Subject: Solar automatic inlet gate for rice paddies

We rent pumps and water gear to rice growers, and need a solar-powered automatic gate that lets ditch water into one paddy. It should hold the paddy's level by itself and take orders by radio. Growers now walk to every inlet twice a day. We would take 200 a year.

The gate goes on a concrete ditch wall, over the flush end of a 160 mm PVC pipe to EN 1401 (bore 149.2 to 151 mm). The pipe's centre is at least 130 mm above the ditch floor. The wall is flat for 600 mm across and to 180 mm above that centre, and its top is 500 to 600 mm above the floor. Apart from the solar panel, nothing may stand out more than 150 mm into the ditch, or the weed cutter hits it.

Water can stand 500 mm above the gate's threshold on either side. We need 220 mm of travel between end stops, so that straw and clods pass, against 500 N of drag, in under 90 seconds. Supply is 12 V, about 15 W while moving, with a week's reserve without sun. The electrics must be IP65. With a flat battery, the grower must be able to work it by hand.

Our units get hard use: silt, stones under the gate, a 40-degree temperature swing, 30 m/s wind, a 100 N knock at the solar panel's mount, and people who hold on to the top with 200 N. Two people carry it, so keep it under 30 kg.

We can pay about 1,600 euros each. We assume a general machinery builder, with casting, moulding, machining, fabrication, plastics and electronics suppliers within reach.

**Design reasoning**

**What the ditch asks of the gate**

Heights count from the frame's underside. The worst cases are:

- Water 500 mm over the threshold, from either side.
- Closing by hand onto a stone.
- A knock on the panel's pole.

**1. Close a low chamber, not the whole depth**

- A leaf that holds back 500 mm by its own height must be over 500 mm tall, and takes 0.326 m × 0.5 m × 2.45 kPa = 400 N.
- I put a roofed steel chamber in front of the pipe instead. The leaf closes only its mouth, 310 mm wide and 232 mm high. Water may stand over the roof.
- The load is then about 0.326 × 0.236 m × 3.75 kPa = 290 N; I use 300 N.
- The leaf is 340 mm high. Shut, it reaches about 100 mm above the roof, which leaves room for the drive's bracket. Fully raised, its lower edge is still 14 mm below the roof's top, so the top seal keeps wiping it.
- A butterfly valve in the pipe would be smaller, but its disc stays in the flow and catches straw.

**2. A leaf in front of its posts**

- Grooved posts are blind at the threshold, where clods lodge. The 400 mm wide leaf therefore slides on the fronts of two 45 × 15 mm posts.
- Guide bars on its back hook 10 mm behind the posts, so paddy water cannot push it off. The play is 0.5 mm in all.
- Posts and sill are HDPE, which slides wet without grease. Leaf, guide bars and bracket are PVC, which can be solvent-cemented.
- HDPE grows about 0.13 mm per metre and degree. Over 651 mm and 40 degrees that is 3.4 mm, so each post is fixed at its lowest screw and slotted at the other three.

**3. A drive that also pushes**

- The sill seal needs 400 × 10 mm × 35 kPa = 140 N to seat. The moving leaf weighs about 50 N, so a rope winch would leave it leaking.
- I choose a Tr16 × 4 screw. Its lead angle of about 5 degrees is below the friction angle of about 9, so it holds without a brake.
- The screw stands 50 mm behind the posts' fronts, inside the frame's depth. In front of the leaf it would break the 150 mm limit.
- The offset bends the bracket's joint. Wound shut by hand, 2,800 N × 50 mm on a 90 × 60 mm cemented face gives 2.6 MPa.
- The nut floats between spherical washers, so the leaf's tilt does not bend the screw. A bellows covers the thread above the nut, a closed greased tube below it.
- Buckling: with an 11.5 mm core and 438 mm from the point about which the nut tilts to the radial bearing, pinned at both ends, the screw carries at least 8 kN.

**4. Force and time**

- The worm gear motor gives 0.65 N m at 100 rpm. Coupled directly, at 1.8 N m per kN, it would lift only 360 N.
- A 24:48 gear pair gives about 1.25 N m after losses. That is 690 N, or 650 N after bearing drag, against the 500 N asked. My estimate of the real lifting force, with the leaf's weight, is 330 to 430 N.
- Speed is 50 rpm × 4 mm = 3.3 mm/s.
- Two thrust bearings carry the screw, one for each direction, so the motor's bearings see no lift force.

**5. Working it by hand**

- Under a screw cap on top are a release pin and an 8 mm hexagon. With the pin pulled, the shaft turns free of the self-locking worm.
- 5 N m on a nut driver makes 2,800 N. Tray and sill must take that, not just the motor's force.
- The sill lies on the ledge of a steel angle. A collar on the screw is the upper stop.

**6. A frame for a rented gate**

- The frame is mostly 2 mm stainless 304, located by tabs and slots and welded. Galvanised steel is cheaper, but its coating is lost where silt and handling scrape it.
- The uprights are 32 × 80 mm channels with windows to save mass.
- A 145 mm spigot enters the pipe, with 2.1 mm all round in the smallest bore.
- Four M10 anchors hold the frame. Steel pads 6 mm thick bear on the wall and limit the squeeze of its gasket.

**7. Panel, power and control**

- A 10 W panel stands on a 20 × 2 mm pole, turned in two clamps and tilted from 15 to 60 degrees. A 100 N knock at its pivot, 555 mm above the upper clamp, gives 55.5 N m / 464 mm³ = 120 MPa in the pole.
- The battery is 12 V, 7 Ah. A stroke takes 1.2 A × 65 s = 0.02 Ah. With radio and probe I estimate 0.4 Ah a day.
- A bought hinged box on the head's left end holds one board with charger, control and radio. A submersible probe reads the paddy's level.
- Each limit switch is in series with the drive command of its own direction, so a broken lead stops that direction.
- Every outside lead plugs in under the tray, so a damaged one is changed without opening the head. The panel's lead runs down inside the pole.

**Making 200 a year at the price**

A 20,000 euro mould for the leaf would add 100 euros to each gate in the first year. I avoid moulds made for this product.

- Frame, tray, cover: laser-cut and bent 304, welded, passivated. Bends and tab slots must suit flat blanks.
- Posts, sill, leaf, guide bars, bracket: milled from plate or block, so sections stay solid.
- Bearing block, hub, clamps: machined 6061.
- Shaft, collar, spacer, release pin: turned 303.
- Gears: hobbed acetal and brass.
- Seals: cut from EPDM sponge.
- Bought: motor, screw and nut, bearings, bellows, battery, panel, box, switches, probe, connectors.

**Assembly and service**

1. Clinch the nuts, weld the frame in a jig, passivate.
2. Fit frame gasket, sill, posts, top seal and limit switches.
3. Build up the leaf with bracket, seals and guide bars.
4. Build the bearing block with shaft, gears and motor; bolt it to the tray; pin on the screw.
5. Hang bellows, leaf, nut and grease tube on the screw.
6. Lower head and leaf together over the posts; bolt down the tray. Its holes let the screw be centred over the welded frame.
7. Fit battery, cover, control box, release pin and cap.
8. On site: anchor the frame, clamp the pole, aim the panel, lay the probe.

For service, the control box's two leads are unplugged, and four screws from below free the cover with the box on it.

**Check against the brief**

- Pipe and wall: met. The wall plate reaches 112 mm below and 152 mm above the pipe's centre, and the frame is 510 mm wide over its lugs. The head overhangs the wall; the plugs under it end at about 690 mm, and the wall's top is at 582 mm at most.
- Projection: met, 124 mm at the bracket's screw heads.
- Water from both sides: seals cover both directions; leakage to be tested.
- Travel: met, 220 mm between hard stops. The motor uses 216 mm, because each switch trips 2 mm early.
- 500 N: met by calculation, 650 N, or 600 N after the leaf's weight; to be tested with silt.
- Time: met, 65 s.
- 12 V: met. 15 W: not shown. The motor's 1.2 A alone makes 14.4 W, without board, radio and probe. The whole draw is to be measured at 500 N, and motor or gearing changed if it is over. A stall can draw 2.4 A, or 29 W, for a moment.
- Week without sun: about 17 days by estimate; to be tested.
- IP65: to be tested.
- Hand working: met, with an 8 mm nut driver: 500 N takes about 1 N m, and the full travel 55 turns.
- Temperature swing: met at the posts and the sill. Less the steel's own growth, the posts' top screws need 2.9 mm of the 3.5 they have each way, the sill's outer ones 0.7 of 0.8.
- Wind: 35 N × 650 mm / 464 mm³ puts at most about 50 MPa into the pole; clamp and tilt friction to be tested.
- Knock: the pole holds, at 120 MPa. The right anchor lug is the weak spot, at an estimated 150 MPa against a yield of about 210; to be tested.
- 200 N on the head: pulled at its top, about 18 MPa of plain bending at the uprights' windows, to which their local bending must be added. Pulled at one end, it loads the lug there 1.4 times as hard as the knock does, to about 200 MPa. That leaves no margin: stiffer lugs are to be worked out before release; anchors to be tested.
- Mass: met on paper. A first estimate was 21.5 kg, and a piece-by-piece one comes to 24.6 kg; to be weighed.
- Level control and radio: program and range to be tested.
- Silt and stones: 2,800 N on tray and sill isn't proven yet. The tray's bending, and the sill's 4 mm ledge under a single stone, have to be calculated first; wear to be tested.
- Price: not costed; suppliers' quotes for 200 a year must be added up against the 1,600 euros. Plate and sheet without moulds, and the bought motor, box and panel, serve it.

design.py (build123d, millimetres) builds the pieces and their assembly, and ends with product, the parts list, where each made piece names the folder of its shop programs. Its other words: bodies: what moves as one, the first standing still; joins: how the copies of a body hold; joints: a tree, each at 0 in the pose drawn; after: joints that move first; holds_by: the pair that keeps a setting, or hand, or load; stops: copies that meet at the end of a range; couples: gears, screws, belts and cables; springs: their two ends; cables: drawn only; order: each copy with the way it comes from, and how far; show: about six seconds of the product at work; stands: false if it is held, hung or bolted down; mounted: what a wall, door or bench holds; bends: pressed aside as the other moves; part_of: the larger machine; carries: the load of its use; yearly: how many are made in a year; spec: the ratings, loads, sizes and flows of such a product; drives: what moves each axis; tools: tool points with their payload; unit: two parts of one bought reducer or screw. Part 1 of 4:

FILE: design.py
"""Solar paddy water gate: a screw-driven plastic leaf on a stainless wall frame, with its own panel, battery and controller."""

import math

from build123d import *


# ---- Sheet, holes
SHEET, SHEET_R = 2, 2  # frame and brackets: thickness, inside radius
PLATE, PLATE_R = 3, 4  # tray, motor plate, panel rail
SKIN, SKIN_R = 1.2, 1.5  # cover
CLEAR = {3: 3.2, 4: 4.5, 5: 5.5, 6: 6.6, 8: 9}  # clearance holes
LEAD_IN, GLUE_PLAY = 0.5, 0.1  # chamfer on bores and pilots; round a magnet
CLINCH_HOLE, CLINCH_D, CLINCH_H, CLINCH_SHANK = {4: 5.4, 5: 6.4, 6: 8.75}, {4: 7.9, 5: 8.7, 6: 11}, {4: 2, 5: 2, 6: 4}, 0.9  # self-clinching nuts, hardened for stainless sheet
STANDOFF_D, BOX_STANDOFF_L, SEAL_STANDOFF_L = 7.1, 4, 6  # M4 self-clinching standoffs
THIN = 1.5  # seal bar and cover ledge
# The cut edges of frame, cover and panel rail that a hand meets are broken by 0.3, which is left undrawn
TAB_W, TAB_PLAY, TAB_H, WALL_TAB_X = 20, 0.2, 5, 65  # tabs and slots locate the frame's pieces, and are welded shut

# ---- Posts and sill; the posts' fronts lie on y = 0, the sill's underside on z = 0
FRAME_W = 400
BOARD_T = 15  # the blue plastic plate
POST_W, POST_TOP = 45, 738
SILL_H = 30
POST_X = (FRAME_W - POST_W) / 2
POST_HOLES = (54, 235, 470, 705)
POST_SLOTS = (0, 2, 4, 7)  # a post grows 3.5 from its lowest screw in 40 degrees
SILL_HOLES = (-150, 0, 150)
SILL_HOLE_D, SILL_FREE_D = CLEAR[6], 7.6  # the middle one locates the sill, the outer ones let it grow
SINK_D, POST_SINK_D, POST_SINK, SILL_SINK_D, SILL_SINK = 11, 16, 5, 14, 6  # counterbores
POST_WASHER = (5.3, 15, 1)  # ISO 7093: 600 N on a screw is 5 MPa on the post
POST_LEAD_IN = 2  # the leaf slides on over the posts' tops
GASKET_T, GASKET_W, GASKET_DEEP, GASKET_EYE, GASKET_HEAD, GASKET_PLAY = 4, 6, 2.7, 14, 16, 0.4  # frame gasket, and its groove behind posts and sill

# ---- Stainless frame behind them
UPRIGHT_W, UPRIGHT_D = 32, 80
UPRIGHT_X = FRAME_W / 2 - UPRIGHT_W  # the flanges' free edges
UPRIGHT_Y = BOARD_T + UPRIGHT_D / 2
WALL_Y = BOARD_T + UPRIGHT_D  # front of the wall plate
CAP_PLATE_T, CAP_PLATE_PITCH, CAP_PLATE_WINDOW = 6, 44, (16, 24, 4)
SILL_BAR_T, SILL_BAR_ROOT = 4, 3  # angle 30 x 30, on whose ledge the sill lies; room for its root
RIB_X, RIB_SNIPE = 25, 4  # two ribs under the floor tie the sill bar to the wall plate
FLANGE_RELIEF, FLANGE_RELIEF_Z = 20, (275, 720)  # the rear flanges are cut back above the chamber
WINDOW_W, WINDOW_R = 50, 10  # lightening windows in the webs
LEFT_WINDOWS, RIGHT_WINDOWS = [(284 + 110 * k, 380 + 110 * k) for k in range(4)], [(312, 416), (444, 504), (564, 608), (632, 690)]
ROOF_Z = 264  # top of the chamber
ROOF_GAP = 6  # roof and seal bar to the leaf, its guide bars and the screw tube
SEAL_BAR_HOLES = ((-165, 43), (-104, 16), (0, 16), (0, 78), (104, 16), (165, 43))
SEAL_BAR_BACK, SEAL_BAR_L, SEAL_BAR_RING = 24, 360, 35  # its rear edge from leaf and guide bars; long; radius round the screw tube
PORT_Z, SPIGOT_D, SPIGOT_WALL, SPIGOT_L = 112, 145, 1.5, 35  # enters a 160 PVC pipe to EN 1401, bore 149.2 to 151
SPIGOT_LEAD_IN, SPIGOT_PLAY = 1, 0.4
LUG_X, LUG_Z, LUG_H = 240, 157, 30  # anchor lugs beside the posts
LOW_ANCHOR = (125, 58)  # in the chamber, beside the port
ANCHOR_SLOT = (18, 12)
WALL_GAP, WALL_PAD = 6, (30, 24)  # lugs and pads bear on the wall and limit the gasket's squeeze
WALL_PADS = [(side * x, z) for x, z in (LOW_ANCHOR, (180, 17), (180, 247)) for side in (-1, 1)]
WALL_GASKET_T, WALL_GASKET_W, WALL_GASKET_ROOM = 9, 12, 3  # free; wide; round spigot and pads

# ---- Leaf
LEAF_H = 340
OPENING, STROKE = 170, 220
RISE = STROKE - OPENING
LEAF_Z = SILL_H + OPENING
RUN = 0.25  # play between leaf, posts and guide bars
GUIDE_X, GUIDE_T, GUIDE_LIP, GUIDE_SIDE_PLAY = 120, 27, 11, 1  # inner face; thickness; reach behind the post
GUIDE_OUT = FRAME_W / 2 - POST_W - GUIDE_SIDE_PLAY
GUIDE_L, GUIDE_PITCH, GUIDE_SCREW_X, GUIDE_SINK = 324, 145, 140, 6.5
GUIDE_LEAD_IN = 2
# The seals are closed-cell EPDM sponge, which presses with 35 kPa when squeezed by a quarter: 0.2 N a mm on the sliding ones
SIDE_SEAL, GROOVE_DEEP, SIDE_SEAL_X, SIDE_SEAL_TOP = (5, 6), 4, 163, 250  # wide, high
SILL_SEAL, SILL_SEAL_SEAT = (10, 12), (9.5, 7)  # thick, high; its rebate in the leaf's back
TOP_SEAL_T, TOP_SEAL_BITE = 6, 2  # the bite covers the leaf's play of 1 and its bow
SEAL_BAR_Z = ROOF_Z - SHEET + SEAL_STANDOFF_L
GASKET_TOP = (ROOF_Z + SEAL_BAR_Z) / 2
GUIDE_SEAL_D, GUIDE_SEAL_INSET = 12, 3  # a cord shuts the side play at the roof's height
GUIDE_SEAL_AT = (ROOF_Z - SILL_H - LEAF_H / 2, GUIDE_OUT - GUIDE_SCREW_X - GUIDE_SEAL_INSET)
REBATE = BOARD_T + 2 * RUN
BRACKET_W, BRACKET_D, BRACKET_H = 90, 90, 60
BRACKET_Z = LEAF_Z + LEAF_H - BRACKET_H
BRACKET_SCREW_PITCH, BRACKET_SCREW_DROP, BRACKET_SCREW_DEEP = 54, 22.5, 28
COLLAR_D, COLLAR_H, COLLAR_CHAMFER = 56, 18, 0.8  # seats of the boot
BREATHER_D, BREATHER_R = 5, 23  # air passes from the screw tube round the nut into the boot, and on into the head
SCREW_Y = 50  # the lift screw's axis

# ---- Lift screw Tr16 x 4 (DIN 103), its floating nut and the grease-filled tube below it
SCREW_D, LEAD, SCREW_JOURNAL = 16, 4, 10  # the journal lies within the thread's core of 11.5
SCREW_END_Z = 314
NUT_D, NUT_L, NUT_FLANGE_D, NUT_FLANGE_T, NUT_FLATS = 28, 44, 48, 12, 35
NUT_POCKET, NUT_POCKET_DEEP, NUT_END_PLAY = (51, 37, 10.5), 24, 0.3  # long, wide, corner; the flats take the torque
BALL_D, BALL_R, BALL_BORE, BALL_H = 36, 27, 21, 6.3  # spherical washer DIN 6319 C21: the nut tilts and slides between two
CONE_BORE, CONE_D, CONE_H, CONE_SLOPE = 23.2, 31, 7.5, math.radians(30)  # its seat, DIN 6319 D23.2
BALL_STACK = CONE_H - CONE_D / 2 * math.tan(CONE_SLOPE) + BALL_R / math.cos(CONE_SLOPE) - math.sqrt(BALL_R ** 2 - (BALL_BORE / 2) ** 2) + BALL_H
NUT_BORE_D, NUT_WEB_BORE = 36.2, 20
NUT_CAP_S, NUT_CAP_T, NUT_CAP_RECESS, NUT_CAP_PITCH, NUT_SCREW_DEEP = 76, 15, 2, 58, 23
NUT_CAP_RING, NUT_CAP_GROOVE, AIR_NOTCH = (60, 2), (3, 1.5), (3, 3.5)  # O-ring; wide, deep
NUT_Z = BRACKET_Z - NUT_CAP_RECESS + BALL_STACK + NUT_END_PLAY
NUT_SEAT = NUT_Z + NUT_L + BALL_STACK - BRACKET_Z
TUBE_D, TUBE_WALL, TUBE_SOCKET = 25, 1.5, 10
TUBE_PLUG_L, TUBE_NOSE, TUBE_TIP_D, TUBE_ROOM = 8, 11, 13, 5  # the nose leads into the top seal; room under the screw's end
TUBE_Z = SCREW_END_Z - RISE - TUBE_ROOM - TUBE_PLUG_L
STOP_D, STOP_H, STOP_BORE = 30, 12, 16.1
COUPLING_PIN, COLLAR_PIN, HUB_PIN = (4, 20), (4, 28), (3, 18)  # spring pins
STOP_Z = BRACKET_Z + BRACKET_H + COLLAR_H + RISE

# ---- Limit switches and their magnet
SWITCH_X, SWITCH_L, SWITCH_S, SWITCH_NOSE = 94, 76, 16, 14
SWITCH_Y, SWITCH_Z = 54, 530
SWITCH_TRIP, SWITCH_SETTING, STOP_MARGIN = 12, 7, 2  # a switch opens this far ahead of the magnet; is set by this each way; stops the leaf short of collar and sill
DOG_MAGNET_Z = SWITCH_Z - SWITCH_TRIP + STOP_MARGIN - RISE
SWITCH_HEIGHTS = (SWITCH_Z, DOG_MAGNET_Z - OPENING + STOP_MARGIN - SWITCH_TRIP)  # open, shut
SWITCH_HOLES = (144, 162)
SWITCH_BRACKET_X, SWITCH_BRACKET_H, SWITCH_FOOT = 135, 24, 28
SWITCH_FOOT_Y, SWITCH_FOOT_HOLES = 81, (1, -9)  # from the posts' fronts; heights from the switch's axis
DOG_W, DOG_H, DOG_Z = 29, 64, 462  # magnet block on the bracket
DOG_HOLES, DOG_SINK, DOG_SINK_D, DOG_SCREW_DEEP = (505, 518), 19, 8, 14
DOG_MAGNET, DOG_MAGNET_DEEP = (10, 5), 6  # it lies dry under epoxy

# ---- Head; its pieces have their origin on the screw's axis, on the tray's floor
HEAD_L, HEAD_D, HEAD_H, HEAD_Z = 420, 140, 140, 740
TRAY_Z = HEAD_Z + 2 + PLATE  # the cover's skirt hangs 2 below the tray
UPRIGHT_H = TRAY_Z - PLATE - CAP_PLATE_T
COVER_PLAY = 2  # round the tray
TRAY_X, TRAY_Y = HEAD_L / 2 - SKIN - COVER_PLAY, HEAD_D / 2 - SKIN - COVER_PLAY
COVER_LOW, COVER_TOP = HEAD_Z - TRAY_Z, HEAD_Z + HEAD_H - TRAY_Z
TRAY_RIM, CORNER_GAP = 31, 1  # the sides carry the screw's thrust
# Seals and pads have their free size, and reach into what they press on
LEDGE_W, LEDGE_EAR, LEDGE_PLAY, COVER_GASKET_T = 10, 12, 0.1, 6  # a ledge in the cover presses its gasket down on the tray's rim
PILLAR_L, PILLAR_AF, PILLAR_STUD, PILLAR_TAP = 35, 8, 8, 12  # four pillars under the ledge limit the squeeze to 2
PILLARS = [(x * 92, y * 54) for x in (-1, 1) for y in (-1, 1)]
TRAY_BOLTS = [(side * (FRAME_W - UPRIGHT_W) / 2, UPRIGHT_Y - SCREW_Y + way * CAP_PLATE_PITCH / 2) for side in (-1, 1) for way in (-1, 1)]
TRAY_BOLT_HOLE = 7.5  # M6, with play to centre the screw over the welded frame
VENT_D, VENT_AT, VENT_Z = 20, (-130, -42), 112  # air comes in through the floor, and leaves high in the back, over the battery
# Round connectors to IEC 61076-2 under the tray: thread, place
INLETS = {"power": (12, (-150, 44)), "signal": (12, (-122, 44)), "panel": (12, (152, 44)), "probe": (8, (126, 53)), "open": (8, (108, 53)), "shut": (8, (74, 53))}
INLET = {12: (16, 1.5, 20, 4, 19, 9), 8: (10, 0.75, 13, 3, 15, 7)}  # panel thread and its pitch, flange across and high, tail, mating depth
INLET_NUT, INLET_CUPS = {12: (19, 3), 8: (12, 2.5)}, 4
ROUND_PLUG = {12: (8.5, 20, 14, 19, 55), 8: (6.5, 10, 11, 12.5, 43)}  # thread's length, ring across and its end, body across, length
LANE_Y, LANE_CLIPS = 42, (-60, 44)  # cable run along the back
NECK_D, NECK_H, NECK_BORE, NECK_PILOT, NECK_PILOT_L, NECK_LAND = 56, 16, 50.4, 53, 3, 2
CAP_D, CAP_H, CAP_TOP_T, CAP_EDGE = 58, 24, 3, 1.5
CAP_THREAD, CAP_PITCH, CAP_SKIRT, CAP_BORE = 52, 1.5, 12, 46  # the cap screws into the neck, so that the release knob stands above the rim
CAP_RING, CAP_RING_GROOVE, CAP_MOUTH, CAP_MOUTH_L = (50, 2), 3, 53.2, 4  # O-ring and its seat

# ---- Drive
BLOCK_S, BLOCK_H, BLOCK_NOSE, BLOCK_PITCH, BLOCK_TAP = 66, 36, 25, 54, 13
DOWELS, DOWEL, DOWEL_DEEP = ((26, 0), (-26, 0)), (4, 10), 8
DOWEL_HOLE, DOWEL_SLOT = 4.03, (6, 4.2)  # in the motor plate: the dowel beside the motor sets the gears' centres, the far one only clocks the plate
JOURNAL = 12
RADIAL_D, RADIAL_H, RADIAL_RING, RADIAL_FLOAT = 32, 10, 18.4, 0.3  # 6201
THRUST_ROOM = 27  # the 51101 thrust bearings float in it
THRUST_BORE = 12  # bore of the shaft washer
THRUST_OD = 26  # outside diameter of the housing washer
THRUST_H = 9  # height
THRUST_HB = 13  # bore of the housing washer, clear of the shaft
THRUST_R = 0.3  # smallest corner radius of the washers
THRUST_BALL = 4.762  # ball diameter
THRUST_N = 11  # balls
LIP_D, LIP_OD, LIP_H, LIP_ROOM, LIP_LEAD = 22, 35, 7, 7.5, (1.2, 3)  # shaft seal 22 x 35 x 7
SPACER_D, SPACER_BORE, SPACER_H, WEB_H, WEB_BORE = 18, 12.1, 3, 10, 14
RADIAL_Z = BLOCK_H - RADIAL_FLOAT - RADIAL_H
WEB_TOP = RADIAL_Z - SPACER_H - THRUST_H
SHOULDER_Z = WEB_TOP - WEB_H - THRUST_H
LOCK_NUT_D, LOCK_NUT_H = 21, 7.6  # GUK M12 x 1
SHAFT_LOW, SOCKET_DEEP, SOCKET_PIN_Z = -50, 22, -38
RELIEF_D, RELIEF_W = 10.5, 2
STEM_D, STEM_PLAY, HEX_AF, HEX_L = 10, 0.05, 8, 12
MODULE, WHEEL_TEETH, PINION_TEETH, BACKLASH = 1.5, 48, 24, 0.15
CENTRES = MODULE * (WHEEL_TEETH + PINION_TEETH) / 2
WHEEL_Z, WHEEL_H, WHEEL_PLAY = 46, 12, 0.2
PINION_HUB_D, PINION_HUB_H, PINION_H, PINION_Z = 20, 7, 19.5, 39.5
HUB_D, HUB_H, HUB_BOSS_D, HUB_TOP, HUB_PIN_Z = 44, 14, 20, 84, 78
HUB_Z = WHEEL_Z + WHEEL_H + WHEEL_PLAY
HUB_END, HUB_GUIDE_H, HUB_GUIDE_SINK, DRIVER_BORE = 130, 8, 9, 14  # an upper flange shuts the neck and guides the release pin; bore for the nut driver
HUB_MAGNET, HUB_MAGNETS, HALL_Z = (6, 3), 4, 66
RELEASE_R, RELEASE_D, RELEASE_HOLE, RELEASE_DEEP, RELEASE_L, RELEASE_THREAD = 13, 5, 5.2, 8, 105, (4, 6)
RELEASE_RELIEF, RELEASE_TIP = (3, 1.5), 1.2
KNOB_D, KNOB_H = 16, 15
HALL_D, HALL_L, HALL_GAP, UPSTAND_Y, UPSTAND_W, UPSTAND_TOP = 8, 26, 1.5, 42, 24, 78
# Worm gear motor 58 x 40
WORM_BOX_L = 58  # gearbox length
WORM_BOX_W = 40  # gearbox width
WORM_BOX_H = 33  # gearbox height
WORM_END = 18  # from the shaft to the gearbox's far end
WORM_MOTOR = 31.5  # motor diameter
WORM_MOTOR_L = 52  # motor length
WORM_SHAFT = 8  # output shaft's diameter
WORM_OUT = 15  # shaft beyond the mounting face
WORM_FLAT = 7  # shaft across its flat
WORM_FLAT_L = 12  # length of the flat
WORM_BACK = 0  # shaft beyond the other side (0 = one shaft end)
WORM_BOSS = 13  # diameter of the bush round the shaft
WORM_BOSS_H = 1  # height of that bush
WORM_HX = 48  # fixing holes, along the gearbox
WORM_HY = 30  # fixing holes, across
WORM_SCREW = 4  # fixing thread, metric coarse
WORM_DEEP = 6  # depth of the thread
MOTOR_HOLES = [(WORM_END - WORM_BOX_L / 2 + x * WORM_HX / 2, y * WORM_HY / 2) for x in (-1, 1) for y in (-1, 1)]
MOTOR_TAG = (WORM_END - WORM_BOX_L - WORM_MOTOR_L - 8, WORM_MOTOR * 0.33, -WORM_BOX_H / 2)
MOTOR_RPM, MOTOR_NM = 100, 0.65
RATIO = WHEEL_TEETH / PINION_TEETH
LIFT_FORCE = 650  # N: 1.25 N m on the screw at 1.8 N m a kN, less the bearings' drag
HAND_FORCE = 2800  # N: 5 N m on a nut driver, against the sill

# ---- Boot
BOOT_D, BOOT_ROOT, BOOT_WALL, BOOT_FOLDS, CUFF_H = 64, 48, 1.5, 26, 18
BOOT_Z = LEAF_Z + LEAF_H + 2
BOOT_L = TRAY_Z - PLATE - 5 - BOOT_Z
BAND_W, BAND_T, BAND_AT = 9, 0.7, 7

# ---- Battery, 12 V 7 Ah
BATTERY, BATTERY_AT, BATTERY_PAD_T, BATTERY_PAD_GAP = (151, 65, 94), (118, -7), 8, 6
BATTERY_BAY, BATTERY_PAD_L = (157, 67), 120  # between the stops and within the strap: such batteries stray by 2 and by 1.5
BATTERY_STOP, BATTERY_BUFFER_T = (24, 14, 26), 4  # wide, foot, high; sponge on its face
BATTERY_SENSOR, BATTERY_SENSOR_Z = (8, 20, 4), 50
BATTERY_TAB = (-63, 22, 6)  # along, across, high
STRAP_W, STRAP_FOOT, STRAP_SCREW = 25, 18, 12
FUSE_AT, FUSE_BODY, FUSE_TAB = (54, -50), (36, 14, 26), 12

# ---- Control box; its pieces have their origin in the middle of its back, x to the front, y up, z outward
BOX_W, BOX_H, BOX_SPLIT, BOX_D, BOX_WALL, BOX_R = 100, 150, 48, 75, 3, 6
BOX_Z = 823
BOX_RIM, BOX_RIM_H = 3.5, 6
BOX_PAD, BOX_PAD_Y, BOX_PAD_T, BOX_PAD_GAP = (84, 106), -15, 4, BOX_STANDOFF_L - SKIN  # sponge, 350 N when seated
BOX_SCREWS = [(x, y) for x in (-30, 30) for y in (-58, 27)]
BOX_GLANDS, BOX_GLAND_Z = (-2, 22), 16  # power lead, signal lead
GLAND_D, GLAND, GLAND_NUT = 12, (15, 21, 8), (18, 5)  # flats, height, thread's length; flats, height
ISOLATOR_Y, ISOLATOR_Z = -42, 28
HINGE_X, HINGE_R, HINGE_Y, HINGE_W, HINGE_TAIL, HINGE_TAIL_T = -59, 4.5, 50, 24, 10, 3
LATCH_X, LATCH_Z, LATCH_Y, LATCH_W, LATCH_LUG, LATCH_HEAD, LATCH_TAIL = 56, 62, 52, 24, 8, 7, 21
BOX_PIN_D = 3
PCB, PCB_R, PCB_T, PCB_Y, PCB_PITCH, PCB_Z = 80, 2, 1.6, 28, 70, 15
# Keyed sockets: poles, pitch, place on the board
SOCKETS = {"Power": (5, 3.96, (-19, -33)), "Signal": (12, 2.5, (11, -33)), "Isolator": (3, 3.96, (-30, -20))}
SOCKET_D, SOCKET_H, PLUG_H, SOCKET_HOLE = 5.8, 7, 12, {2.5: 0.95, 3.96: 1.7}
ANTENNA, ANTENNA_JACK = (45, 15, 1), (25, 33.5)

# ---- Pole and panel
POLE_X, POLE_D, POLE_WALL, POLE_Z = 222, 20, 2, 536
CLAMP_HEIGHTS = (550, 705)
POLE_COLLAR_D = 28  # rests on the upper clamp while the pole is turned
CLAMP_W, CLAMP_H, CLAMP_PITCH, CLAMP_SLIT, CLAMP_CAP, CLAMP_SINK, CLAMP_SINK_D, CLAMP_CHAMFER = 44, 14, 32, 1, 14, 6, 9.5, 4
PIVOT_Z = 1267
HEADING, TILT = -36, 47
TILT_RANGE, TILT_THREAD = (15, 60), 8
KNUCKLE_D, KNUCKLE_TOP, KNUCKLE_LOW, KNUCKLE_SOCKET, KNUCKLE_FLAT = 25, 10, -22, 8, 9
KNUCKLE_SEAT, KNUCKLE_CHAMFER = 20.2, 2
LEAD_D, LEAD_X, LEAD_HOLE = 5, -4.3, 8  # the panel's lead, and its way through the pole head
RAIL_L, RAIL_BACK, RAIL_FOOT, RAIL_LOW, RAIL_TOP = 316, 4, 25, 17, 45  # from the tilt bolt: down the slope, and square to the panel
TILT_LUG_T, TILT_LUG_R, TILT_LEDGE, TILT_NOSE = 5, 10, 11, 6  # two noses of the lug meet the pole head's ledge
PANEL_L, PANEL_W, PANEL_H, PANEL_FLANGE, PANEL_WALL, GLASS_T = 320, 180, 35, 25, 1.5, 4
PANEL_LIP, GLASS_BED, GLASS_ROOM, BACKSHEET_T = 9, 0.8, 1.5, 0.8
PANEL_BOLT_X, PANEL_HOLE_INSET = 40, 15
CELLS, CELL = (9, 4), (32, 39)
JUNCTION, JUNCTION_Y, JUNCTION_NOSE, JUNCTION_LID, JUNCTION_SEAM = (70, 58, 22), -14, 8, 5, 0.6
PANEL_MITRE = 0.4  # the joints at the frame's corners

# ---- Cables, their clips and the level probe
WIRE_D, SENSOR_LEAD_D, BOX_LEAD_D, BUNDLE_D = 2, 3.5, 6, 8
CLIP_T, CLIP_W, CLIP_REACH = 1.2, 10, 8  # band; from the bore's side to the screw
LEAD_CLIP_Y, RIGHT_CLIP_Y, RIGHT_CLIPS = 78, 38, (430, 620)  # in the right upright
PROBE_D, PROBE_L, PROBE_NOSE = 22, 100, 14
PROBE_AT = (420, 650)  # it lies in the paddy, on 10 m of lead; drawn near by

GASKET_EYES = [*[(x, SILL_H / 2) for x in SILL_HOLES], *[(side * POST_X, z) for side in (-1, 1) for z in POST_HOLES if z < ROOF_Z]]
DECKS = (SILL_H - SHEET / 2, ROOF_Z - SHEET / 2)
UP = (Align.CENTER, Align.CENTER, Align.MIN)
DOWN = (Align.CENTER, Align.CENTER, Align.MAX)


# ---------------------------------------------------------------- sketches

def half_section(*points):
    """A turned piece's half section, from (radius, z) corners."""
    with BuildSketch(Plane.XZ) as section:
        Polygon(*points, align=None)
    return section.sketch


def bent_section(plane, thickness, radius, *points):
    """A bent sheet's section, from the corners of its middle line."""
    with BuildLine() as middle:
        FilletPolyline(*points, radius=radius + thickness / 2)
    with BuildSketch(plane) as section:
        trace(middle.line, thickness)
    return section.sketch


def gear_section(teeth):
    """Involute teeth of 20 degrees, the first one on +x."""
    pitch, angle = MODULE * teeth / 2, math.radians(20)
    base, tip, root, corner = pitch * math.cos(angle), pitch + MODULE, pitch - 1.25 * MODULE, 0.3 * MODULE
    involute = lambda a: math.tan(a) - a
    half = lambda r: (math.pi * MODULE / 2 - BACKLASH) / (2 * pitch) + involute(angle) - involute(math.acos(min(base / r, 1)))
    polar = lambda r, a: (r * math.cos(a), r * math.sin(a))
    radii = [root + corner + (tip - root - corner) * k / 5 for k in range(6)]
    foot, step = half(radii[0]) + corner / root, 2 * math.pi / teeth
    with BuildSketch() as section:
        with BuildLine():
            for a in (k * step for k in range(teeth)):
                for side in (-1, 1):
                    Spline(polar(root, a + side * foot), *[polar(r, a + side * half(r)) for r in radii])
                ThreePointArc(polar(tip, a - half(tip)), polar(tip, a), polar(tip, a + half(tip)))
                ThreePointArc(polar(root, a + foot), polar(root, a + step / 2), polar(root, a + step - foot))
        make_face()
    return section.sketch


def wiper_section(gap, back, length):
    """A plate whose front edge follows the leaf's back and its guide bars, at a distance."""
    half = [(GUIDE_X - gap, gap - RUN), (GUIDE_X - gap, GUIDE_T - RUN + gap), (length / 2, GUIDE_T - RUN + gap), (length / 2, back)]
    with BuildSketch() as section:
        Polygon(*half, *[(-x, y) for x, y in reversed(half)], align=None)
    return section.sketch


def wiper_band(gap, ear_front):
    """The top seal or its bar: a band along the leaf, ears beside the guide bars' lips, and a ring round the screw tube."""
    back, lip = GUIDE_T - RUN + SEAL_BAR_BACK, GUIDE_OUT + GUIDE_LIP + gap
    with BuildSketch() as band:
        add(wiper_section(gap, back, SEAL_BAR_L))
        add(wiper_section(SEAL_BAR_BACK, WALL_Y, FRAME_W), mode=Mode.SUBTRACT)
        with Locations(*[(side * (lip + SEAL_BAR_L / 2) / 2, back) for side in (-1, 1)]):
            Rectangle(SEAL_BAR_L / 2 - lip, back - ear_front, align=(Align.CENTER, Align.MAX))
        with Locations((0, SCREW_Y)):
            Circle(SEAL_BAR_RING)
            Circle(TUBE_D / 2 + gap, mode=Mode.SUBTRACT)
    return band.sketch


def deck_section():
    """Floor or roof: its ends lie in the uprights, and its tabs in their webs."""
    with BuildSketch() as deck:
        with Locations((0, UPRIGHT_Y)):
            RectangleRounded(FRAME_W - 2 * SHEET, UPRIGHT_D - 2 * SHEET - TAB_PLAY, SHEET_R)
            Rectangle(FRAME_W, TAB_W)
            Rectangle(2 * UPRIGHT_X, UPRIGHT_D)
    return deck.sketch


def gasket_line(play=0):
    """The frame gasket or its groove, in x and z: along the screws of sill and posts, with an eye round each, up to the top seal."""
    low, top, wide = SILL_H / 2, GASKET_TOP, GASKET_W - play
    with BuildSketch() as line:
        with Locations((0, low)):
            SlotCenterToCenter(2 * POST_X, wide)
        with Locations((-POST_X, (low + top) / 2), (POST_X, (low + top) / 2)):
            SlotCenterToCenter(top - low, wide, rotation=90)
        with Locations((-POST_X, top), (POST_X, top)):
            SlotCenterToCenter(GASKET_HEAD, wide)
        with Locations(*GASKET_EYES):
            Circle((GASKET_EYE - play) / 2)
    return line.sketch


def drilled(d, depth):
    """What a twist drill takes out, downward from z = 0."""
    with BuildPart() as hole:
        revolve(half_section((0, 0), (0, -depth - 0.3 * d), (d / 2, -depth), (d / 2, 0)))
    return hole.part


def facing(origin, z, x=None):
    """A place whose z axis points a given way."""
    return Plane(origin=origin, z_dir=z, x_dir=x).location


def clip_screw(bundle):
    """From a cable clip's bore to its screw."""
    return bundle / 2 + CLIP_REACH


# ---------------------------------------------------------------- stainless frame

def upright(side, windows, web_holes=(), web_slots=()):
    """A channel that opens toward the middle, with the given windows, holes (d, places) and slots in its web; places are (y, z)."""
    web, edge = side * (FRAME_W - SHEET) / 2, side * UPRIGHT_X
    front, back = BOARD_T + SHEET / 2, WALL_Y - SHEET / 2
    with BuildPart() as channel:
        extrude(bent_section(Plane.XY, SHEET, SHEET_R, (edge, front), (web, front), (web, back), (edge, back)), UPRIGHT_H, dir=(0, 0, 1))
        with Locations((web, UPRIGHT_Y, UPRIGHT_H)):  # locates the cap plate
            Box(SHEET, TAB_W, TAB_H, align=UP)
        with Locations(*[facing((side * POST_X, BOARD_T, z), (0, -1, 0)) for z in POST_HOLES]):
            Hole(CLINCH_HOLE[5] / 2, SHEET)
        with BuildSketch(Plane.XZ.offset(-back)):
            with Locations((edge, sum(FLANGE_RELIEF_Z) / 2)):
                RectangleRounded(2 * FLANGE_RELIEF, FLANGE_RELIEF_Z[1] - FLANGE_RELIEF_Z[0], WINDOW_R)
        extrude(amount=SHEET, both=True, mode=Mode.SUBTRACT)
        with BuildSketch(Plane.YZ.offset(web)):
            with Locations(*[(UPRIGHT_Y, z) for z in DECKS]):
                Rectangle(TAB_W + TAB_PLAY, SHEET + TAB_PLAY)
            for low, top in windows:
                with Locations((UPRIGHT_Y, (low + top) / 2)):
                    RectangleRounded(WINDOW_W, top - low, WINDOW_R)
            for d, places in web_holes:
                with Locations(*places):
                    Circle(d / 2)
            for place in web_slots:  # the limit switches are set from outside
                with Locations(place):
                    SlotCenterToCenter(SWITCH_FOOT_HOLES[0] - SWITCH_FOOT_HOLES[1] + 2 * SWITCH_SETTING, CLEAR[4], rotation=90)
        extrude(amount=SHEET, both=True, mode=Mode.SUBTRACT)
    return channel.part


CLAMP_SCREWS = [(UPRIGHT_Y + way * CLAMP_PITCH / 2, z) for z in CLAMP_HEIGHTS for way in (-1, 1)]
SWITCH_FOOT_SCREWS = [(SWITCH_FOOT_Y, z + dz) for z in SWITCH_HEIGHTS for dz in SWITCH_FOOT_HOLES]
WEB_CLIP_SCREWS = [(LEAD_CLIP_Y - clip_screw(LEAD_D), RIGHT_CLIPS[1]), *[(RIGHT_CLIP_Y + clip_screw(BUNDLE_D), z) for z in RIGHT_CLIPS]]


def make_left_upright():
    return upright(-1, LEFT_WINDOWS)


def make_right_upright():
    return upright(1, RIGHT_WINDOWS, [(CLINCH_HOLE[5], CLAMP_SCREWS), (CLINCH_HOLE[4], WEB_CLIP_SCREWS)], [(SWITCH_FOOT_Y, z + sum(SWITCH_FOOT_HOLES) / 2) for z in SWITCH_HEIGHTS])


def make_chamber_floor():
    with BuildPart() as floor:
        with BuildSketch():
            add(deck_section())
            Rectangle(2 * UPRIGHT_X, 2 * (BOARD_T + SILL_BAR_T), mode=Mode.SUBTRACT)
            with Locations((-RIB_X, UPRIGHT_Y), (RIB_X, UPRIGHT_Y)):
                Rectangle(SHEET + TAB_PLAY, TAB_W + TAB_PLAY, mode=Mode.SUBTRACT)
        extrude(amount=SHEET)
    return floor.part


def make_chamber_roof():
    with BuildPart() as roof:
        with BuildSketch():
            add(deck_section())
            Rectangle(2 * (GUIDE_OUT + GUIDE_LIP + ROOF_GAP), 2 * (GUIDE_T - RUN + ROOF_GAP), mode=Mode.SUBTRACT)
            add(wiper_section(ROOF_GAP, UPRIGHT_Y, 2 * UPRIGHT_X))
            with Locations((-WALL_TAB_X, WALL_Y), (WALL_TAB_X, WALL_Y)):  # these locate the wall plate
                Rectangle(TAB_W, 2 * SHEET)
            with Locations(*SEAL_BAR_HOLES):
                Circle(STANDOFF_D / 2, mode=Mode.SUBTRACT)
            with Locations((0, SCREW_Y)):
                Circle(TUBE_D / 2 + ROOF_GAP, mode=Mode.SUBTRACT)
        extrude(amount=SHEET)
    return roof.part


def make_sill_bar():
    """An angle along z: its upright leg along x, its ledge along y. The welds at its ends are dressed flush."""
    with BuildPart() as bar:
        with BuildSketch():
            Rectangle(SILL_H, SILL_BAR_T, align=Align.MIN)
            Rectangle(SILL_BAR_T, SILL_H, align=Align.MIN)
        extrude(amount=2 * UPRIGHT_X)
        with Locations(*[facing((SILL_H / 2, 0, UPRIGHT_X + x), (0, -1, 0)) for x in SILL_HOLES]):
            Hole(CLINCH_HOLE[6] / 2)
    return bar.part


def make_floor_rib():
    with BuildPart() as rib:
        with BuildSketch() as outline:
            Rectangle(UPRIGHT_D - SILL_BAR_T, SILL_H - SHEET, align=Align.MIN)
            chamfer(outline.vertices().group_by(Axis.Y)[-1], RIB_SNIPE)  # clear of the floor's welds
            with Locations((UPRIGHT_D / 2 - SILL_BAR_T, SILL_H - SHEET)):
                Rectangle(TAB_W, 2 * SHEET)
        extrude(amount=SHEET)
    return rib.part


def make_wall_plate():
    with BuildPart() as plate:
        with BuildSketch(Plane.XZ) as outline:
            Rectangle(FRAME_W, ROOF_Z, align=(Align.CENTER, Align.MIN))
            with Locations(*WALL_PADS[:2]):
                SlotOverall(*ANCHOR_SLOT, mode=Mode.SUBTRACT)  # M10 anchors
            with Locations((0, PORT_Z)):
                Circle((SPIGOT_D + SPIGOT_PLAY) / 2, mode=Mode.SUBTRACT)
            with Locations((-WALL_TAB_X, DECKS[1]), (WALL_TAB_X, DECKS[1])):
                Rectangle(TAB_W + TAB_PLAY, SHEET + TAB_PLAY, mode=Mode.SUBTRACT)
        extrude(outline.sketch, SHEET, dir=(0, 1, 0))
    return plate.part


def make_anchor_lug():
    """Its origin is on its anchor; it reaches in behind the upright."""
    with BuildPart() as lug:
        with BuildSketch():
            with Locations((LUG_H / 2, 0)):
                RectangleRounded(LUG_X + LUG_H / 2 - UPRIGHT_X, LUG_H, 4, align=(Align.MAX, Align.CENTER))
            SlotOverall(*ANCHOR_SLOT, mode=Mode.SUBTRACT)  # M10 anchor
        extrude(amount=WALL_GAP)
    return lug.part


def make_wall_pad():
    with BuildPart() as pad:
        with BuildSketch():
            RectangleRounded(*WALL_PAD, 4)
            SlotOverall(*ANCHOR_SLOT, mode=Mode.SUBTRACT)
        extrude(amount=WALL_GAP)
    return pad.part


def make_pipe_spigot():
    with BuildPart() as spigot:
        Cylinder(SPIGOT_D / 2, SPIGOT_L, align=UP)
        chamfer(spigot.faces().sort_by(Axis.Z)[-1].edges(), SPIGOT_LEAD_IN)
        Hole(SPIGOT_D / 2 - SPIGOT_WALL)
    return spigot.part


def make_cap_plate():
    with BuildPart() as plate:
        with BuildSketch():
            RectangleRounded(UPRIGHT_W, UPRIGHT_D, 2)
            RectangleRounded(*CAP_PLATE_WINDOW, mode=Mode.SUBTRACT)
            with Locations((UPRIGHT_W / 2, 0)):
                Rectangle(2 * SHEET, TAB_W + TAB_PLAY, mode=Mode.SUBTRACT)
            with GridLocations(0, CAP_PLATE_PITCH, 1, 2):
                Circle(6 / 2, mode=Mode.SUBTRACT)
        extrude(amount=CAP_PLATE_T)
    return plate.part


def make_wall_gasket():
    """A ring round the spigot, and one round each anchor in the chamber."""
    bore, window = SPIGOT_D / 2 + WALL_GASKET_ROOM, [size + 2 * WALL_GASKET_ROOM for size in WALL_PAD]
    pads = [(x, PORT_Z - z) for x, z in WALL_PADS[:2]]
    with BuildPart() as gasket:
        with BuildSketch():
            Circle(bore + WALL_GASKET_W)
            with Locations((0, pads[0][1])):
                Rectangle(2 * LOW_ANCHOR[0], WALL_GASKET_W)
            with Locations(*pads):
                RectangleRounded(*[size + 2 * WALL_GASKET_W for size in window], WALL_GASKET_W)
                RectangleRounded(*window, 4, mode=Mode.SUBTRACT)
            Circle(bore, mode=Mode.SUBTRACT)
        extrude(amount=WALL_GASKET_T)
    return gasket.part


def make_frame_gasket():
    with BuildPart() as gasket:
        with BuildSketch():
            add(gasket_line(GASKET_PLAY))
            with Locations(*GASKET_EYES):
                Circle(CLEAR[6] / 2, mode=Mode.SUBTRACT)
        extrude(amount=GASKET_T)
    return gasket.part


def make_top_seal():
    lip = GUIDE_OUT + GUIDE_LIP - TOP_SEAL_BITE
    with BuildPart() as seal:
        with BuildSketch():
            add(wiper_band(-TOP_SEAL_BITE, BOARD_T + SHEET))
            with Locations(*[(side * (lip + UPRIGHT_X) / 2, BOARD_T + SHEET) for side in (-1, 1)]):  # the ears reach on to the posts
                Rectangle(UPRIGHT_X - lip, 2 * SHEET)
            with Locations(*SEAL_BAR_HOLES):  # the bar seats on the standoffs that stand in these
                Circle(STANDOFF_D / 2, mode=Mode.SUBTRACT)
        extrude(amount=TOP_SEAL_T)
    return seal.part


def make_seal_bar():
    with BuildPart() as bar:
        extrude(wiper_band(ROOF_GAP, BOARD_T + 2 * SHEET), THIN)
        with Locations(*SEAL_BAR_HOLES):
            Hole(CLEAR[4] / 2)
    return bar.part


# ---------------------------------------------------------------- blue plastic: each but the nut bracket lies as on the machine, its sunk side up

def make_post():
    with BuildPart() as post:
        with BuildSketch() as outline:
            Rectangle(POST_TOP - SILL_H, POST_W, align=(Align.MIN, Align.CENTER))
            chamfer(outline.vertices().group_by(Axis.X)[-1], POST_LEAD_IN)
        extrude(amount=-BOARD_T)
        with Locations(*[Location((POST_TOP - SILL_H, 0, z), (0, 45, 0)) for z in (0, -BOARD_T)]):
            Box(math.sqrt(2) * POST_LEAD_IN, POST_W, math.sqrt(2) * POST_LEAD_IN, mode=Mode.SUBTRACT)
        for d, depth in ((POST_SINK_D, POST_SINK), (CLEAR[5], BOARD_T)):
            with BuildSketch():
                for z, slot in zip(POST_HOLES, POST_SLOTS):
                    with Locations((z - SILL_H, 0)):
                        SlotCenterToCenter(slot, d) if slot else Circle(d / 2)
            extrude(amount=-depth, mode=Mode.SUBTRACT)
        extrude(Location((-SILL_H, POST_X, -BOARD_T), (0, 0, -90)) * gasket_line(), GASKET_DEEP, mode=Mode.SUBTRACT)
    return post.part


def make_sill():
    low, back, ledge, root = -SILL_H / 2, -2 * BOARD_T, SILL_H - SILL_BAR_T, SILL_BAR_ROOT
    with BuildPart() as sill:
        with BuildSketch(Plane.YZ):  # the rebate lies on the sill bar's ledge
            Polygon((low, 0), (low, back + ledge), (low + SILL_BAR_T, back + ledge), (low + SILL_BAR_T, back + root), (low + SILL_BAR_T + root, back), (-low, back), (-low, 0), align=None)
        extrude(amount=FRAME_W / 2, both=True)
        for x in SILL_HOLES:
            with Locations((x, 0)):
                CounterBoreHole((SILL_FREE_D if x else SILL_HOLE_D) / 2, SILL_SINK_D / 2, SILL_SINK)
        extrude(Pos(0, low, back) * gasket_line(), GASKET_DEEP, mode=Mode.SUBTRACT)
    return sill.part


GUIDE_HOLES = (-GUIDE_PITCH, 0, GUIDE_PITCH)


def make_leaf():
    with BuildPart() as leaf:
        Box(FRAME_W, LEAF_H, BOARD_T, align=(Align.CENTER, Align.MIN, Align.MAX))
        with BuildSketch():  # side seal grooves
            with GridLocations(2 * SIDE_SEAL_X, 0, 2, 1):
                SlotCenterToCenter(2 * SIDE_SEAL_TOP, SIDE_SEAL[0], rotation=90)
        extrude(amount=-GROOVE_DEEP, mode=Mode.SUBTRACT)
        Box(FRAME_W, 2 * SILL_SEAL_SEAT[1], SILL_SEAL_SEAT[0], align=DOWN, mode=Mode.SUBTRACT)  # the sill seal's rebate
        with Locations(*[(side * GUIDE_SCREW_X, LEAF_H / 2 + y) for side in (-1, 1) for y in GUIDE_HOLES]):
            Hole(6 / 2)
        with Locations(*[(side * BRACKET_SCREW_PITCH / 2, LEAF_H - BRACKET_SCREW_DROP) for side in (-1, 1)]):
            Hole(CLEAR[8] / 2)
    return leaf.part


def make_guide_bar():
    neck, lip = GUIDE_OUT - GUIDE_SCREW_X, GUIDE_T - REBATE
    with BuildPart() as bar:
        with BuildSketch(Plane.YZ):  # the lip hooks behind the post
            Polygon((GUIDE_X - GUIDE_SCREW_X, -GUIDE_T), (neck, -GUIDE_T), (neck, -lip), (neck + GUIDE_LIP, -lip), (neck + GUIDE_LIP, 0), (GUIDE_X - GUIDE_SCREW_X, 0), align=None)
        extrude(amount=GUIDE_L / 2, both=True)
        chamfer(bar.edges().filter_by(Axis.Y).group_by(Axis.Z)[-1], GUIDE_LEAD_IN)  # the top seal wipes over ends and counterbores
        with Locations(*[(x, 0) for x in GUIDE_HOLES]):
            CounterBoreHole(CLEAR[6] / 2, SINK_D / 2, GUIDE_SINK)
        chamfer(bar.faces().sort_by(Axis.Z)[-1].edges().filter_by(GeomType.CIRCLE), 2 * LEAD_IN)
        with Locations(*[(side * GUIDE_SEAL_AT[0], GUIDE_SEAL_AT[1], -GUIDE_T) for side in (-1, 1)]):  # one seat serves on the left, the other on the right
            Cylinder((GUIDE_SEAL_D + GLUE_PLAY) / 2, REBATE, align=UP, mode=Mode.SUBTRACT)
    return bar.part


def make_guide_seal():
    with BuildPart() as cord:
        Cylinder(GUIDE_SEAL_D / 2, REBATE, align=UP)
    return cord.part


def make_nut_bracket():
    front = -SCREW_Y - RUN
    with BuildPart() as bracket:
        with Locations((0, front)):
            Box(BRACKET_W, BRACKET_D, BRACKET_H, align=(Align.CENTER, Align.MIN, Align.MIN))
        Cylinder(COLLAR_D / 2, BRACKET_H + COLLAR_H, align=UP)
        Hole(NUT_WEB_BORE / 2)
        chamfer(bracket.faces().sort_by(Axis.Z)[-1].edges(), COLLAR_CHAMFER)
        Cylinder(NUT_BORE_D / 2, NUT_SEAT, align=UP, mode=Mode.SUBTRACT)
        with BuildSketch():
            RectangleRounded(*NUT_POCKET)
        extrude(amount=NUT_POCKET_DEEP, mode=Mode.SUBTRACT)
        with Locations((BREATHER_R, 0)):
            Hole(BREATHER_D / 2)
        with GridLocations(NUT_CAP_PITCH, NUT_CAP_PITCH, 2, 2):
            Cylinder(6 / 2, NUT_SCREW_DEEP, align=UP, mode=Mode.SUBTRACT)
        with Locations(*[facing((side * BRACKET_SCREW_PITCH / 2, front, BRACKET_H - BRACKET_SCREW_DROP), (0, -1, 0)) for side in (-1, 1)]):
            Hole(8 / 2, BRACKET_SCREW_DEEP)
        with Locations(*[facing((BRACKET_W / 2, SWITCH_Y - SCREW_Y, z - BRACKET_Z), (1, 0, 0)) for z in DOG_HOLES]):
            Hole(4 / 2, DOG_SCREW_DEEP)
    return bracket.part


def make_nut_cap():
    """Shuts the nut in, takes the closing thrust and carries the screw tube"""
    bore, socket, shoulder, lead = TUBE_D / 2 - TUBE_WALL, (TUBE_D + GLUE_PLAY) / 2, TUBE_SOCKET - NUT_CAP_T, LEAD_IN
    with BuildPart() as cap:
        with BuildSketch():
            RectangleRounded(NUT_CAP_S, NUT_CAP_S, 6)
            with GridLocations(NUT_CAP_PITCH, NUT_CAP_PITCH, 2, 2):
                Circle(CLEAR[6] / 2, mode=Mode.SUBTRACT)
        extrude(amount=-NUT_CAP_T)
        revolve(half_section((0, 0), (0, -NUT_CAP_T), (socket + lead, -NUT_CAP_T), (socket, lead - NUT_CAP_T), (socket, shoulder), (bore, shoulder), (bore, -NUT_CAP_RECESS),
                             (NUT_BORE_D / 2, -NUT_CAP_RECESS), (NUT_BORE_D / 2, -lead), (NUT_BORE_D / 2 + lead, 0)), mode=Mode.SUBTRACT)
        with BuildSketch():
            Circle((sum(NUT_CAP_RING) + NUT_CAP_GROOVE[0]) / 2)
            Circle((sum(NUT_CAP_RING) - NUT_CAP_GROOVE[0]) / 2, mode=Mode.SUBTRACT)
        extrude(amount=-NUT_CAP_GROOVE[1], mode=Mode.SUBTRACT)
        with BuildSketch():
            SlotCenterPoint((BREATHER_R / 2, 0), (BREATHER_R, 0), AIR_NOTCH[0])
        extrude(amount=-AIR_NOTCH[1], mode=Mode.SUBTRACT)
    return cap.part


def make_screw_tube():
    with BuildPart() as tube:
        Cylinder(TUBE_D / 2, BRACKET_Z - NUT_CAP_T + TUBE_SOCKET - TUBE_Z, align=UP)
        Hole(TUBE_D / 2 - TUBE_WALL)
    return tube.part


def make_tube_plug():
    seat = TUBE_D / 2 - TUBE_WALL - GLUE_PLAY / 2
    with BuildPart() as plug:
        revolve(half_section((0, -TUBE_NOSE), (TUBE_TIP_D / 2, -TUBE_NOSE), (TUBE_D / 2, -1), (TUBE_D / 2, 0), (seat, 0), (seat, TUBE_PLUG_L - LEAD_IN), (seat - LEAD_IN, TUBE_PLUG_L), (0, TUBE_PLUG_L)))
    return plug.part


def make_side_seal():
    with BuildPart() as strip:
        Box(*SIDE_SEAL, SIDE_SEAL_TOP - SILL_SEAL_SEAT[1], align=UP)
    return strip.part


def make_sill_seal():
    with BuildPart() as strip:
        Box(*SILL_SEAL, FRAME_W, align=UP)
    return strip.part


def make_magnet_block():
    with BuildPart() as block:
        Box(DOG_H, SWITCH_S, DOG_W, align=(Align.MIN, Align.CENTER, Align.MAX))
        with Locations(*[(z - DOG_Z, 0) for z in DOG_HOLES]):
            CounterBoreHole(CLEAR[4] / 2, DOG_SINK_D / 2, DOG_SINK)
        with Locations((DOG_MAGNET_Z - DOG_Z, 0)):
            Hole((DOG_MAGNET[0] + GLUE_PLAY) / 2, DOG_MAGNET_DEEP)
    return block.part


def make_switch_bracket():
    """Its origin is on the switch's axis, at the frame's middle."""
    back, web = SWITCH_S / 2 + SHEET / 2, FRAME_W / 2 - 1.5 * SHEET
    with BuildPart() as bracket:
        extrude(bent_section(Plane.XY.offset(SWITCH_S / 2), SHEET, SHEET_R, (SWITCH_BRACKET_X, back), (web, back), (web, SWITCH_S / 2 + SWITCH_FOOT)), SWITCH_BRACKET_H, dir=(0, 0, -1))
        with Locations(*[facing((x, back, 0), (0, 1, 0)) for x in SWITCH_HOLES], *[facing((web, SWITCH_FOOT_Y - SWITCH_Y, z), (1, 0, 0)) for z in SWITCH_FOOT_HOLES]):
            Hole(CLINCH_HOLE[4] / 2, SHEET)
    return bracket.part


# ---------------------------------------------------------------- head

BLOCK_SCREWS = [(x * BLOCK_PITCH / 2, y * BLOCK_PITCH / 2) for x in (-1, 1) for y in (-1, 1)]
STRAP_SCREWS = [(BATTERY_AT[0], BATTERY_AT[1] + way * (BATTERY[1] / 2 + STRAP_SCREW)) for way in (-1, 1)]
FUSE_SCREW = (FUSE_AT[0] - FUSE_BODY[0] / 2 - FUSE_TAB / 2, FUSE_AT[1])
LANE_SCREWS = [(x, LANE_Y + clip_screw(BUNDLE_D)) for x in LANE_CLIPS]


def make_tray():
    x, y, low = TRAY_X - PLATE / 2, TRAY_Y - PLATE / 2, -PLATE / 2
    flat_x, flat_y = TRAY_X - PLATE - PLATE_R, TRAY_Y - PLATE - PLATE_R
    with BuildPart() as tray:
        extrude(bent_section(Plane.YZ, PLATE, PLATE_R, (-y, TRAY_RIM), (-y, low), (y, low), (y, TRAY_RIM)), flat_x, both=True)
        extrude(bent_section(Plane.XZ, PLATE, PLATE_R, (-x, TRAY_RIM), (-x, low), (x, low), (x, TRAY_RIM)), flat_y, both=True)
        # Above the bends the walls meet; the four corners and their bend reliefs are then welded shut and dressed level, which is left undrawn
        with Locations((0, -y, PLATE_R + 1), (0, y, PLATE_R + 1)):
            Box(2 * (TRAY_X - PLATE - CORNER_GAP), PLATE, TRAY_RIM - PLATE_R - 1, align=UP)
        with Locations((-x, 0, PLATE_R + 1), (x, 0, PLATE_R + 1)):
            Box(PLATE, 2 * TRAY_Y, TRAY_RIM - PLATE_R - 1, align=UP)
        for d, places in ((COLLAR_D + 0.4, [(0, 0)]), (CLEAR[6], BLOCK_SCREWS), (TRAY_BOLT_HOLE, TRAY_BOLTS), (VENT_D + 0.2, [VENT_AT]), (CLEAR[5], PILLARS),
                          (CLINCH_HOLE[5], STRAP_SCREWS), (CLINCH_HOLE[4], [FUSE_SCREW, *LANE_SCREWS]), *[(INLET[size][0] + 0.2, [at]) for size, at in INLETS.values()]):
            with Locations(*places):
                Hole(d / 2, PLATE)
    return tray.part


def make_cover():
    y, top = (HEAD_D - SKIN) / 2, COVER_TOP - SKIN / 2
    with BuildPart() as cover:
        extrude(bent_section(Plane.YZ, SKIN, SKIN_R, (-y, COVER_LOW), (-y, top), (y, top), (y, COVER_LOW)), HEAD_L / 2, both=True)
        Hole(NECK_PILOT / 2 + 0.05)
        with Locations(facing((BATTERY_AT[0], HEAD_D / 2, VENT_Z), (0, 1, 0))):
            Hole((VENT_D + 0.2) / 2, SKIN)
    return cover.part

def cover_end(standoffs):
    with BuildPart() as end:
        with BuildSketch() as outline:
            with Locations((0, COVER_LOW)):
                Rectangle(HEAD_D - 2 * SKIN, HEAD_H - SKIN, align=(Align.CENTER, Align.MIN))
            fillet(outline.vertices().group_by(Axis.Y)[-1], SKIN_R)
            for x, y in standoffs:
                with Locations((x, BOX_Z - TRAY_Z + y)):
                    Circle(STANDOFF_D / 2, mode=Mode.SUBTRACT)
        extrude(amount=SKIN)
    return end.part


def make_left_cover_end():
    return cover_end(BOX_SCREWS)


def make_right_cover_end():
    return cover_end([])


def ledge_section():
    long, wide = HEAD_L - 2 * SKIN - LEDGE_PLAY, HEAD_D - 2 * SKIN - LEDGE_PLAY
    with BuildSketch() as frame:
        Rectangle(long, wide)
        RectangleRounded(long - 2 * LEDGE_W, wide - 2 * LEDGE_W, 3, mode=Mode.SUBTRACT)
    return frame.sketch


def make_cover_ledge():
    with BuildPart() as ledge:
        with BuildSketch():
            add(ledge_section())
            for x, y in PILLARS:
                with Locations((x, y + math.copysign(LEDGE_EAR / 4, y))):
                    RectangleRounded(2 * LEDGE_EAR, 1.5 * LEDGE_EAR, 4)
            with Locations(*PILLARS):
                Circle(CLINCH_HOLE[5] / 2, mode=Mode.SUBTRACT)
        extrude(amount=THIN)
    return ledge.part


def make_cover_gasket():
    with BuildPart() as gasket:
        extrude(ledge_section(), COVER_GASKET_T)
    return gasket.part


def make_cap_neck():
    bore, thread, mouth, seat = NECK_BORE / 2, CAP_THREAD / 2, CAP_MOUTH / 2, NECK_H - CAP_MOUTH_L
    with BuildPart() as neck:
        revolve(half_section((bore, -NECK_PILOT_L), (NECK_PILOT / 2, -NECK_PILOT_L), (NECK_PILOT / 2, 0), (NECK_D / 2, 0), (NECK_D / 2, NECK_H), (mouth + LEAD_IN, NECK_H), (mouth, NECK_H - 1),
                             (mouth, seat), (thread, seat - 0.6), (thread, NECK_LAND), (bore, NECK_LAND)))
    return neck.part


def make_amber_cap():
    bore, thread, groove, inside = CAP_BORE / 2, CAP_THREAD / 2, CAP_RING[0] / 2, CAP_H - CAP_TOP_T
    with BuildPart() as cap:
        revolve(half_section((bore, -CAP_SKIRT), (thread - 1, -CAP_SKIRT), (thread, 1 - CAP_SKIRT), (thread, -CAP_RING_GROOVE), (groove, -CAP_RING_GROOVE), (groove, 0), (CAP_D / 2, 0),
                             (CAP_D / 2, CAP_H), (0, CAP_H), (0, inside), (bore, inside)))
        fillet(cap.faces().sort_by(Axis.Z)[-1].edges(), CAP_EDGE)
    return cap.part


def make_battery_pad():
    with BuildPart() as pad:
        with BuildSketch():
            RectangleRounded(BATTERY_PAD_L, BATTERY[1], 3)
        extrude(amount=BATTERY_PAD_T)
    return pad.part


def make_battery_strap():
    y, top = (BATTERY_BAY[1] + SKIN) / 2, BATTERY_PAD_GAP + BATTERY[2] + SKIN / 2
    end = BATTERY[1] / 2 + STRAP_FOOT
    with BuildPart() as strap:
        extrude(bent_section(Plane.YZ, SKIN, SKIN_R, (-end, SKIN / 2), (-y, SKIN / 2), (-y, top), (y, top), (y, SKIN / 2), (end, SKIN / 2)), STRAP_W / 2, both=True)
        with GridLocations(0, BATTERY[1] + 2 * STRAP_SCREW, 1, 2):
            Hole(CLEAR[5] / 2, SKIN)
    return strap.part


def make_battery_stop():
    """Its foot lies under the battery."""
    wide, foot, high = BATTERY_STOP
    with BuildPart() as stop:
        extrude(bent_section(Plane.XZ, SHEET, SHEET_R, (-foot, SHEET / 2), (SHEET / 2, SHEET / 2), (SHEET / 2, high)), wide / 2, both=True)
    return stop.part


def make_battery_buffer():
    wide, _, high = BATTERY_STOP
    with BuildPart() as buffer:
        with BuildSketch():
            RectangleRounded(wide, high - BATTERY_PAD_T, 3, align=(Align.CENTER, Align.MIN))
        extrude(amount=BATTERY_BUFFER_T)
    return buffer.part


def make_box_pad():
    with BuildPart() as pad:
        with BuildSketch():
            with Locations((0, BOX_PAD_Y)):
                RectangleRounded(*BOX_PAD, 4)
            with Locations(*BOX_SCREWS):  # the box seats on the standoffs that stand in these
                Circle(8 / 2, mode=Mode.SUBTRACT)
        extrude(amount=-BOX_PAD_T)
    return pad.part


def make_controller_board():
    with BuildPart() as board:
        with BuildSketch():
            RectangleRounded(PCB, PCB, PCB_R)
            with GridLocations(PCB_PITCH, PCB_PITCH, 2, 2):
                Circle(CLEAR[3] / 2, mode=Mode.SUBTRACT)
            for poles, pitch, at in SOCKETS.values():
                with Locations(at), GridLocations(pitch, 0, poles, 1):
                    Circle(SOCKET_HOLE[pitch] / 2, mode=Mode.SUBTRACT)
        extrude(amount=PCB_T)
    return board.part


# ---------------------------------------------------------------- drive

def make_bearing_block():
    low, lead = -BLOCK_NOSE, LEAD_IN
    with BuildPart() as block:
        with BuildSketch():
            RectangleRounded(BLOCK_S, BLOCK_S, 4)
        extrude(amount=BLOCK_H)
        Cylinder(COLLAR_D / 2, BLOCK_NOSE, align=DOWN)  # pilots in the tray and carries the boot
        chamfer(block.faces().sort_by(Axis.Z)[0].edges(), lead)
        revolve(half_section((0, low), (LIP_OD / 2 + lead, low), (LIP_OD / 2, low + lead), (LIP_OD / 2, low + LIP_ROOM), (THRUST_ROOM / 2, low + LIP_ROOM),
                             (THRUST_ROOM / 2, WEB_TOP - WEB_H), (WEB_BORE / 2, WEB_TOP - WEB_H), (WEB_BORE / 2, WEB_TOP), (THRUST_ROOM / 2, WEB_TOP), (THRUST_ROOM / 2, RADIAL_Z),
                             (RADIAL_D / 2, RADIAL_Z), (RADIAL_D / 2, BLOCK_H - lead), (RADIAL_D / 2 + lead, BLOCK_H), (0, BLOCK_H)), mode=Mode.SUBTRACT)
        with Locations(*BLOCK_SCREWS):
            Cylinder(6 / 2, BLOCK_TAP, align=UP, mode=Mode.SUBTRACT)
        for d, depth, places in ((5, BLOCK_TAP, BLOCK_SCREWS), (DOWEL[0], DOWEL_DEEP, DOWELS)):
            with Locations(*[(x, y, BLOCK_H) for x, y in places]):
                Hole(d / 2, depth)
        with Locations((0, -BREATHER_R)):
            Hole(BREATHER_D / 2)
    return block.part


THREAD_Z = BLOCK_H + 1  # the lock nut's thread begins above its relief


def make_drive_shaft():
    sleeve, seat, socket, stem, top = LIP_D / 2, JOURNAL / 2, SCREW_JOURNAL / 2, (STEM_D - STEM_PLAY) / 2, HUB_TOP + HEX_L
    lead_r, lead_l = LIP_LEAD
    with BuildPart() as shaft:
        revolve(half_section((0, SHAFT_LOW + SOCKET_DEEP), (socket, SHAFT_LOW + SOCKET_DEEP), (socket, SHAFT_LOW + LEAD_IN), (socket + LEAD_IN, SHAFT_LOW), (sleeve - lead_r, SHAFT_LOW), (sleeve, SHAFT_LOW + lead_l),
                             (sleeve, SHOULDER_Z - lead_l), (sleeve - lead_r, SHOULDER_Z), (seat, SHOULDER_Z), (seat, THREAD_Z - RELIEF_W), (RELIEF_D / 2, THREAD_Z - RELIEF_W), (RELIEF_D / 2, THREAD_Z),
                             (seat, THREAD_Z), (seat, WHEEL_Z - 0.4), (seat - 0.4, WHEEL_Z), (stem, WHEEL_Z), (stem, top - 1), (stem - 1, top), (0, top)))
        with BuildSketch(Plane.XY.offset(HUB_TOP)):  # for an 8 mm nut driver
            Circle(STEM_D)
            RegularPolygon(HEX_AF / 2, 6, major_radius=False, mode=Mode.SUBTRACT)
        extrude(amount=HEX_L, mode=Mode.SUBTRACT)
        for d, z in ((COUPLING_PIN[0], SOCKET_PIN_Z), (HUB_PIN[0], HUB_PIN_Z)):
            with Locations(facing((0, 0, z), (0, 1, 0))):
                Hole(d / 2)
    return shaft.part


def make_bearing_spacer():
    """Ground to suit, so that the thrust bearings take the load with no end play."""
    with BuildPart() as spacer:
        Cylinder(SPACER_D / 2, SPACER_H, align=UP)
        Hole(SPACER_BORE / 2)
    return spacer.part


def make_stop_collar():
    with BuildPart() as collar:
        Cylinder(STOP_D / 2, STOP_H, align=UP)
        Hole(STOP_BORE / 2)
        chamfer(collar.edges().filter_by(GeomType.CIRCLE), LEAD_IN)
        with Locations(facing((0, 0, STOP_H / 2), (0, 1, 0))):
            Hole(COLLAR_PIN[0] / 2)
    return collar.part


def make_wheel():
    with BuildPart() as wheel:
        extrude(gear_section(WHEEL_TEETH), WHEEL_H)
        Hole(STEM_D / 2)
        with Locations((0, 0, WHEEL_H)), PolarLocations(RELEASE_R, 4):  # the release pin drops into any of these
            add(drilled(RELEASE_HOLE, RELEASE_DEEP), mode=Mode.SUBTRACT)
    return wheel.part
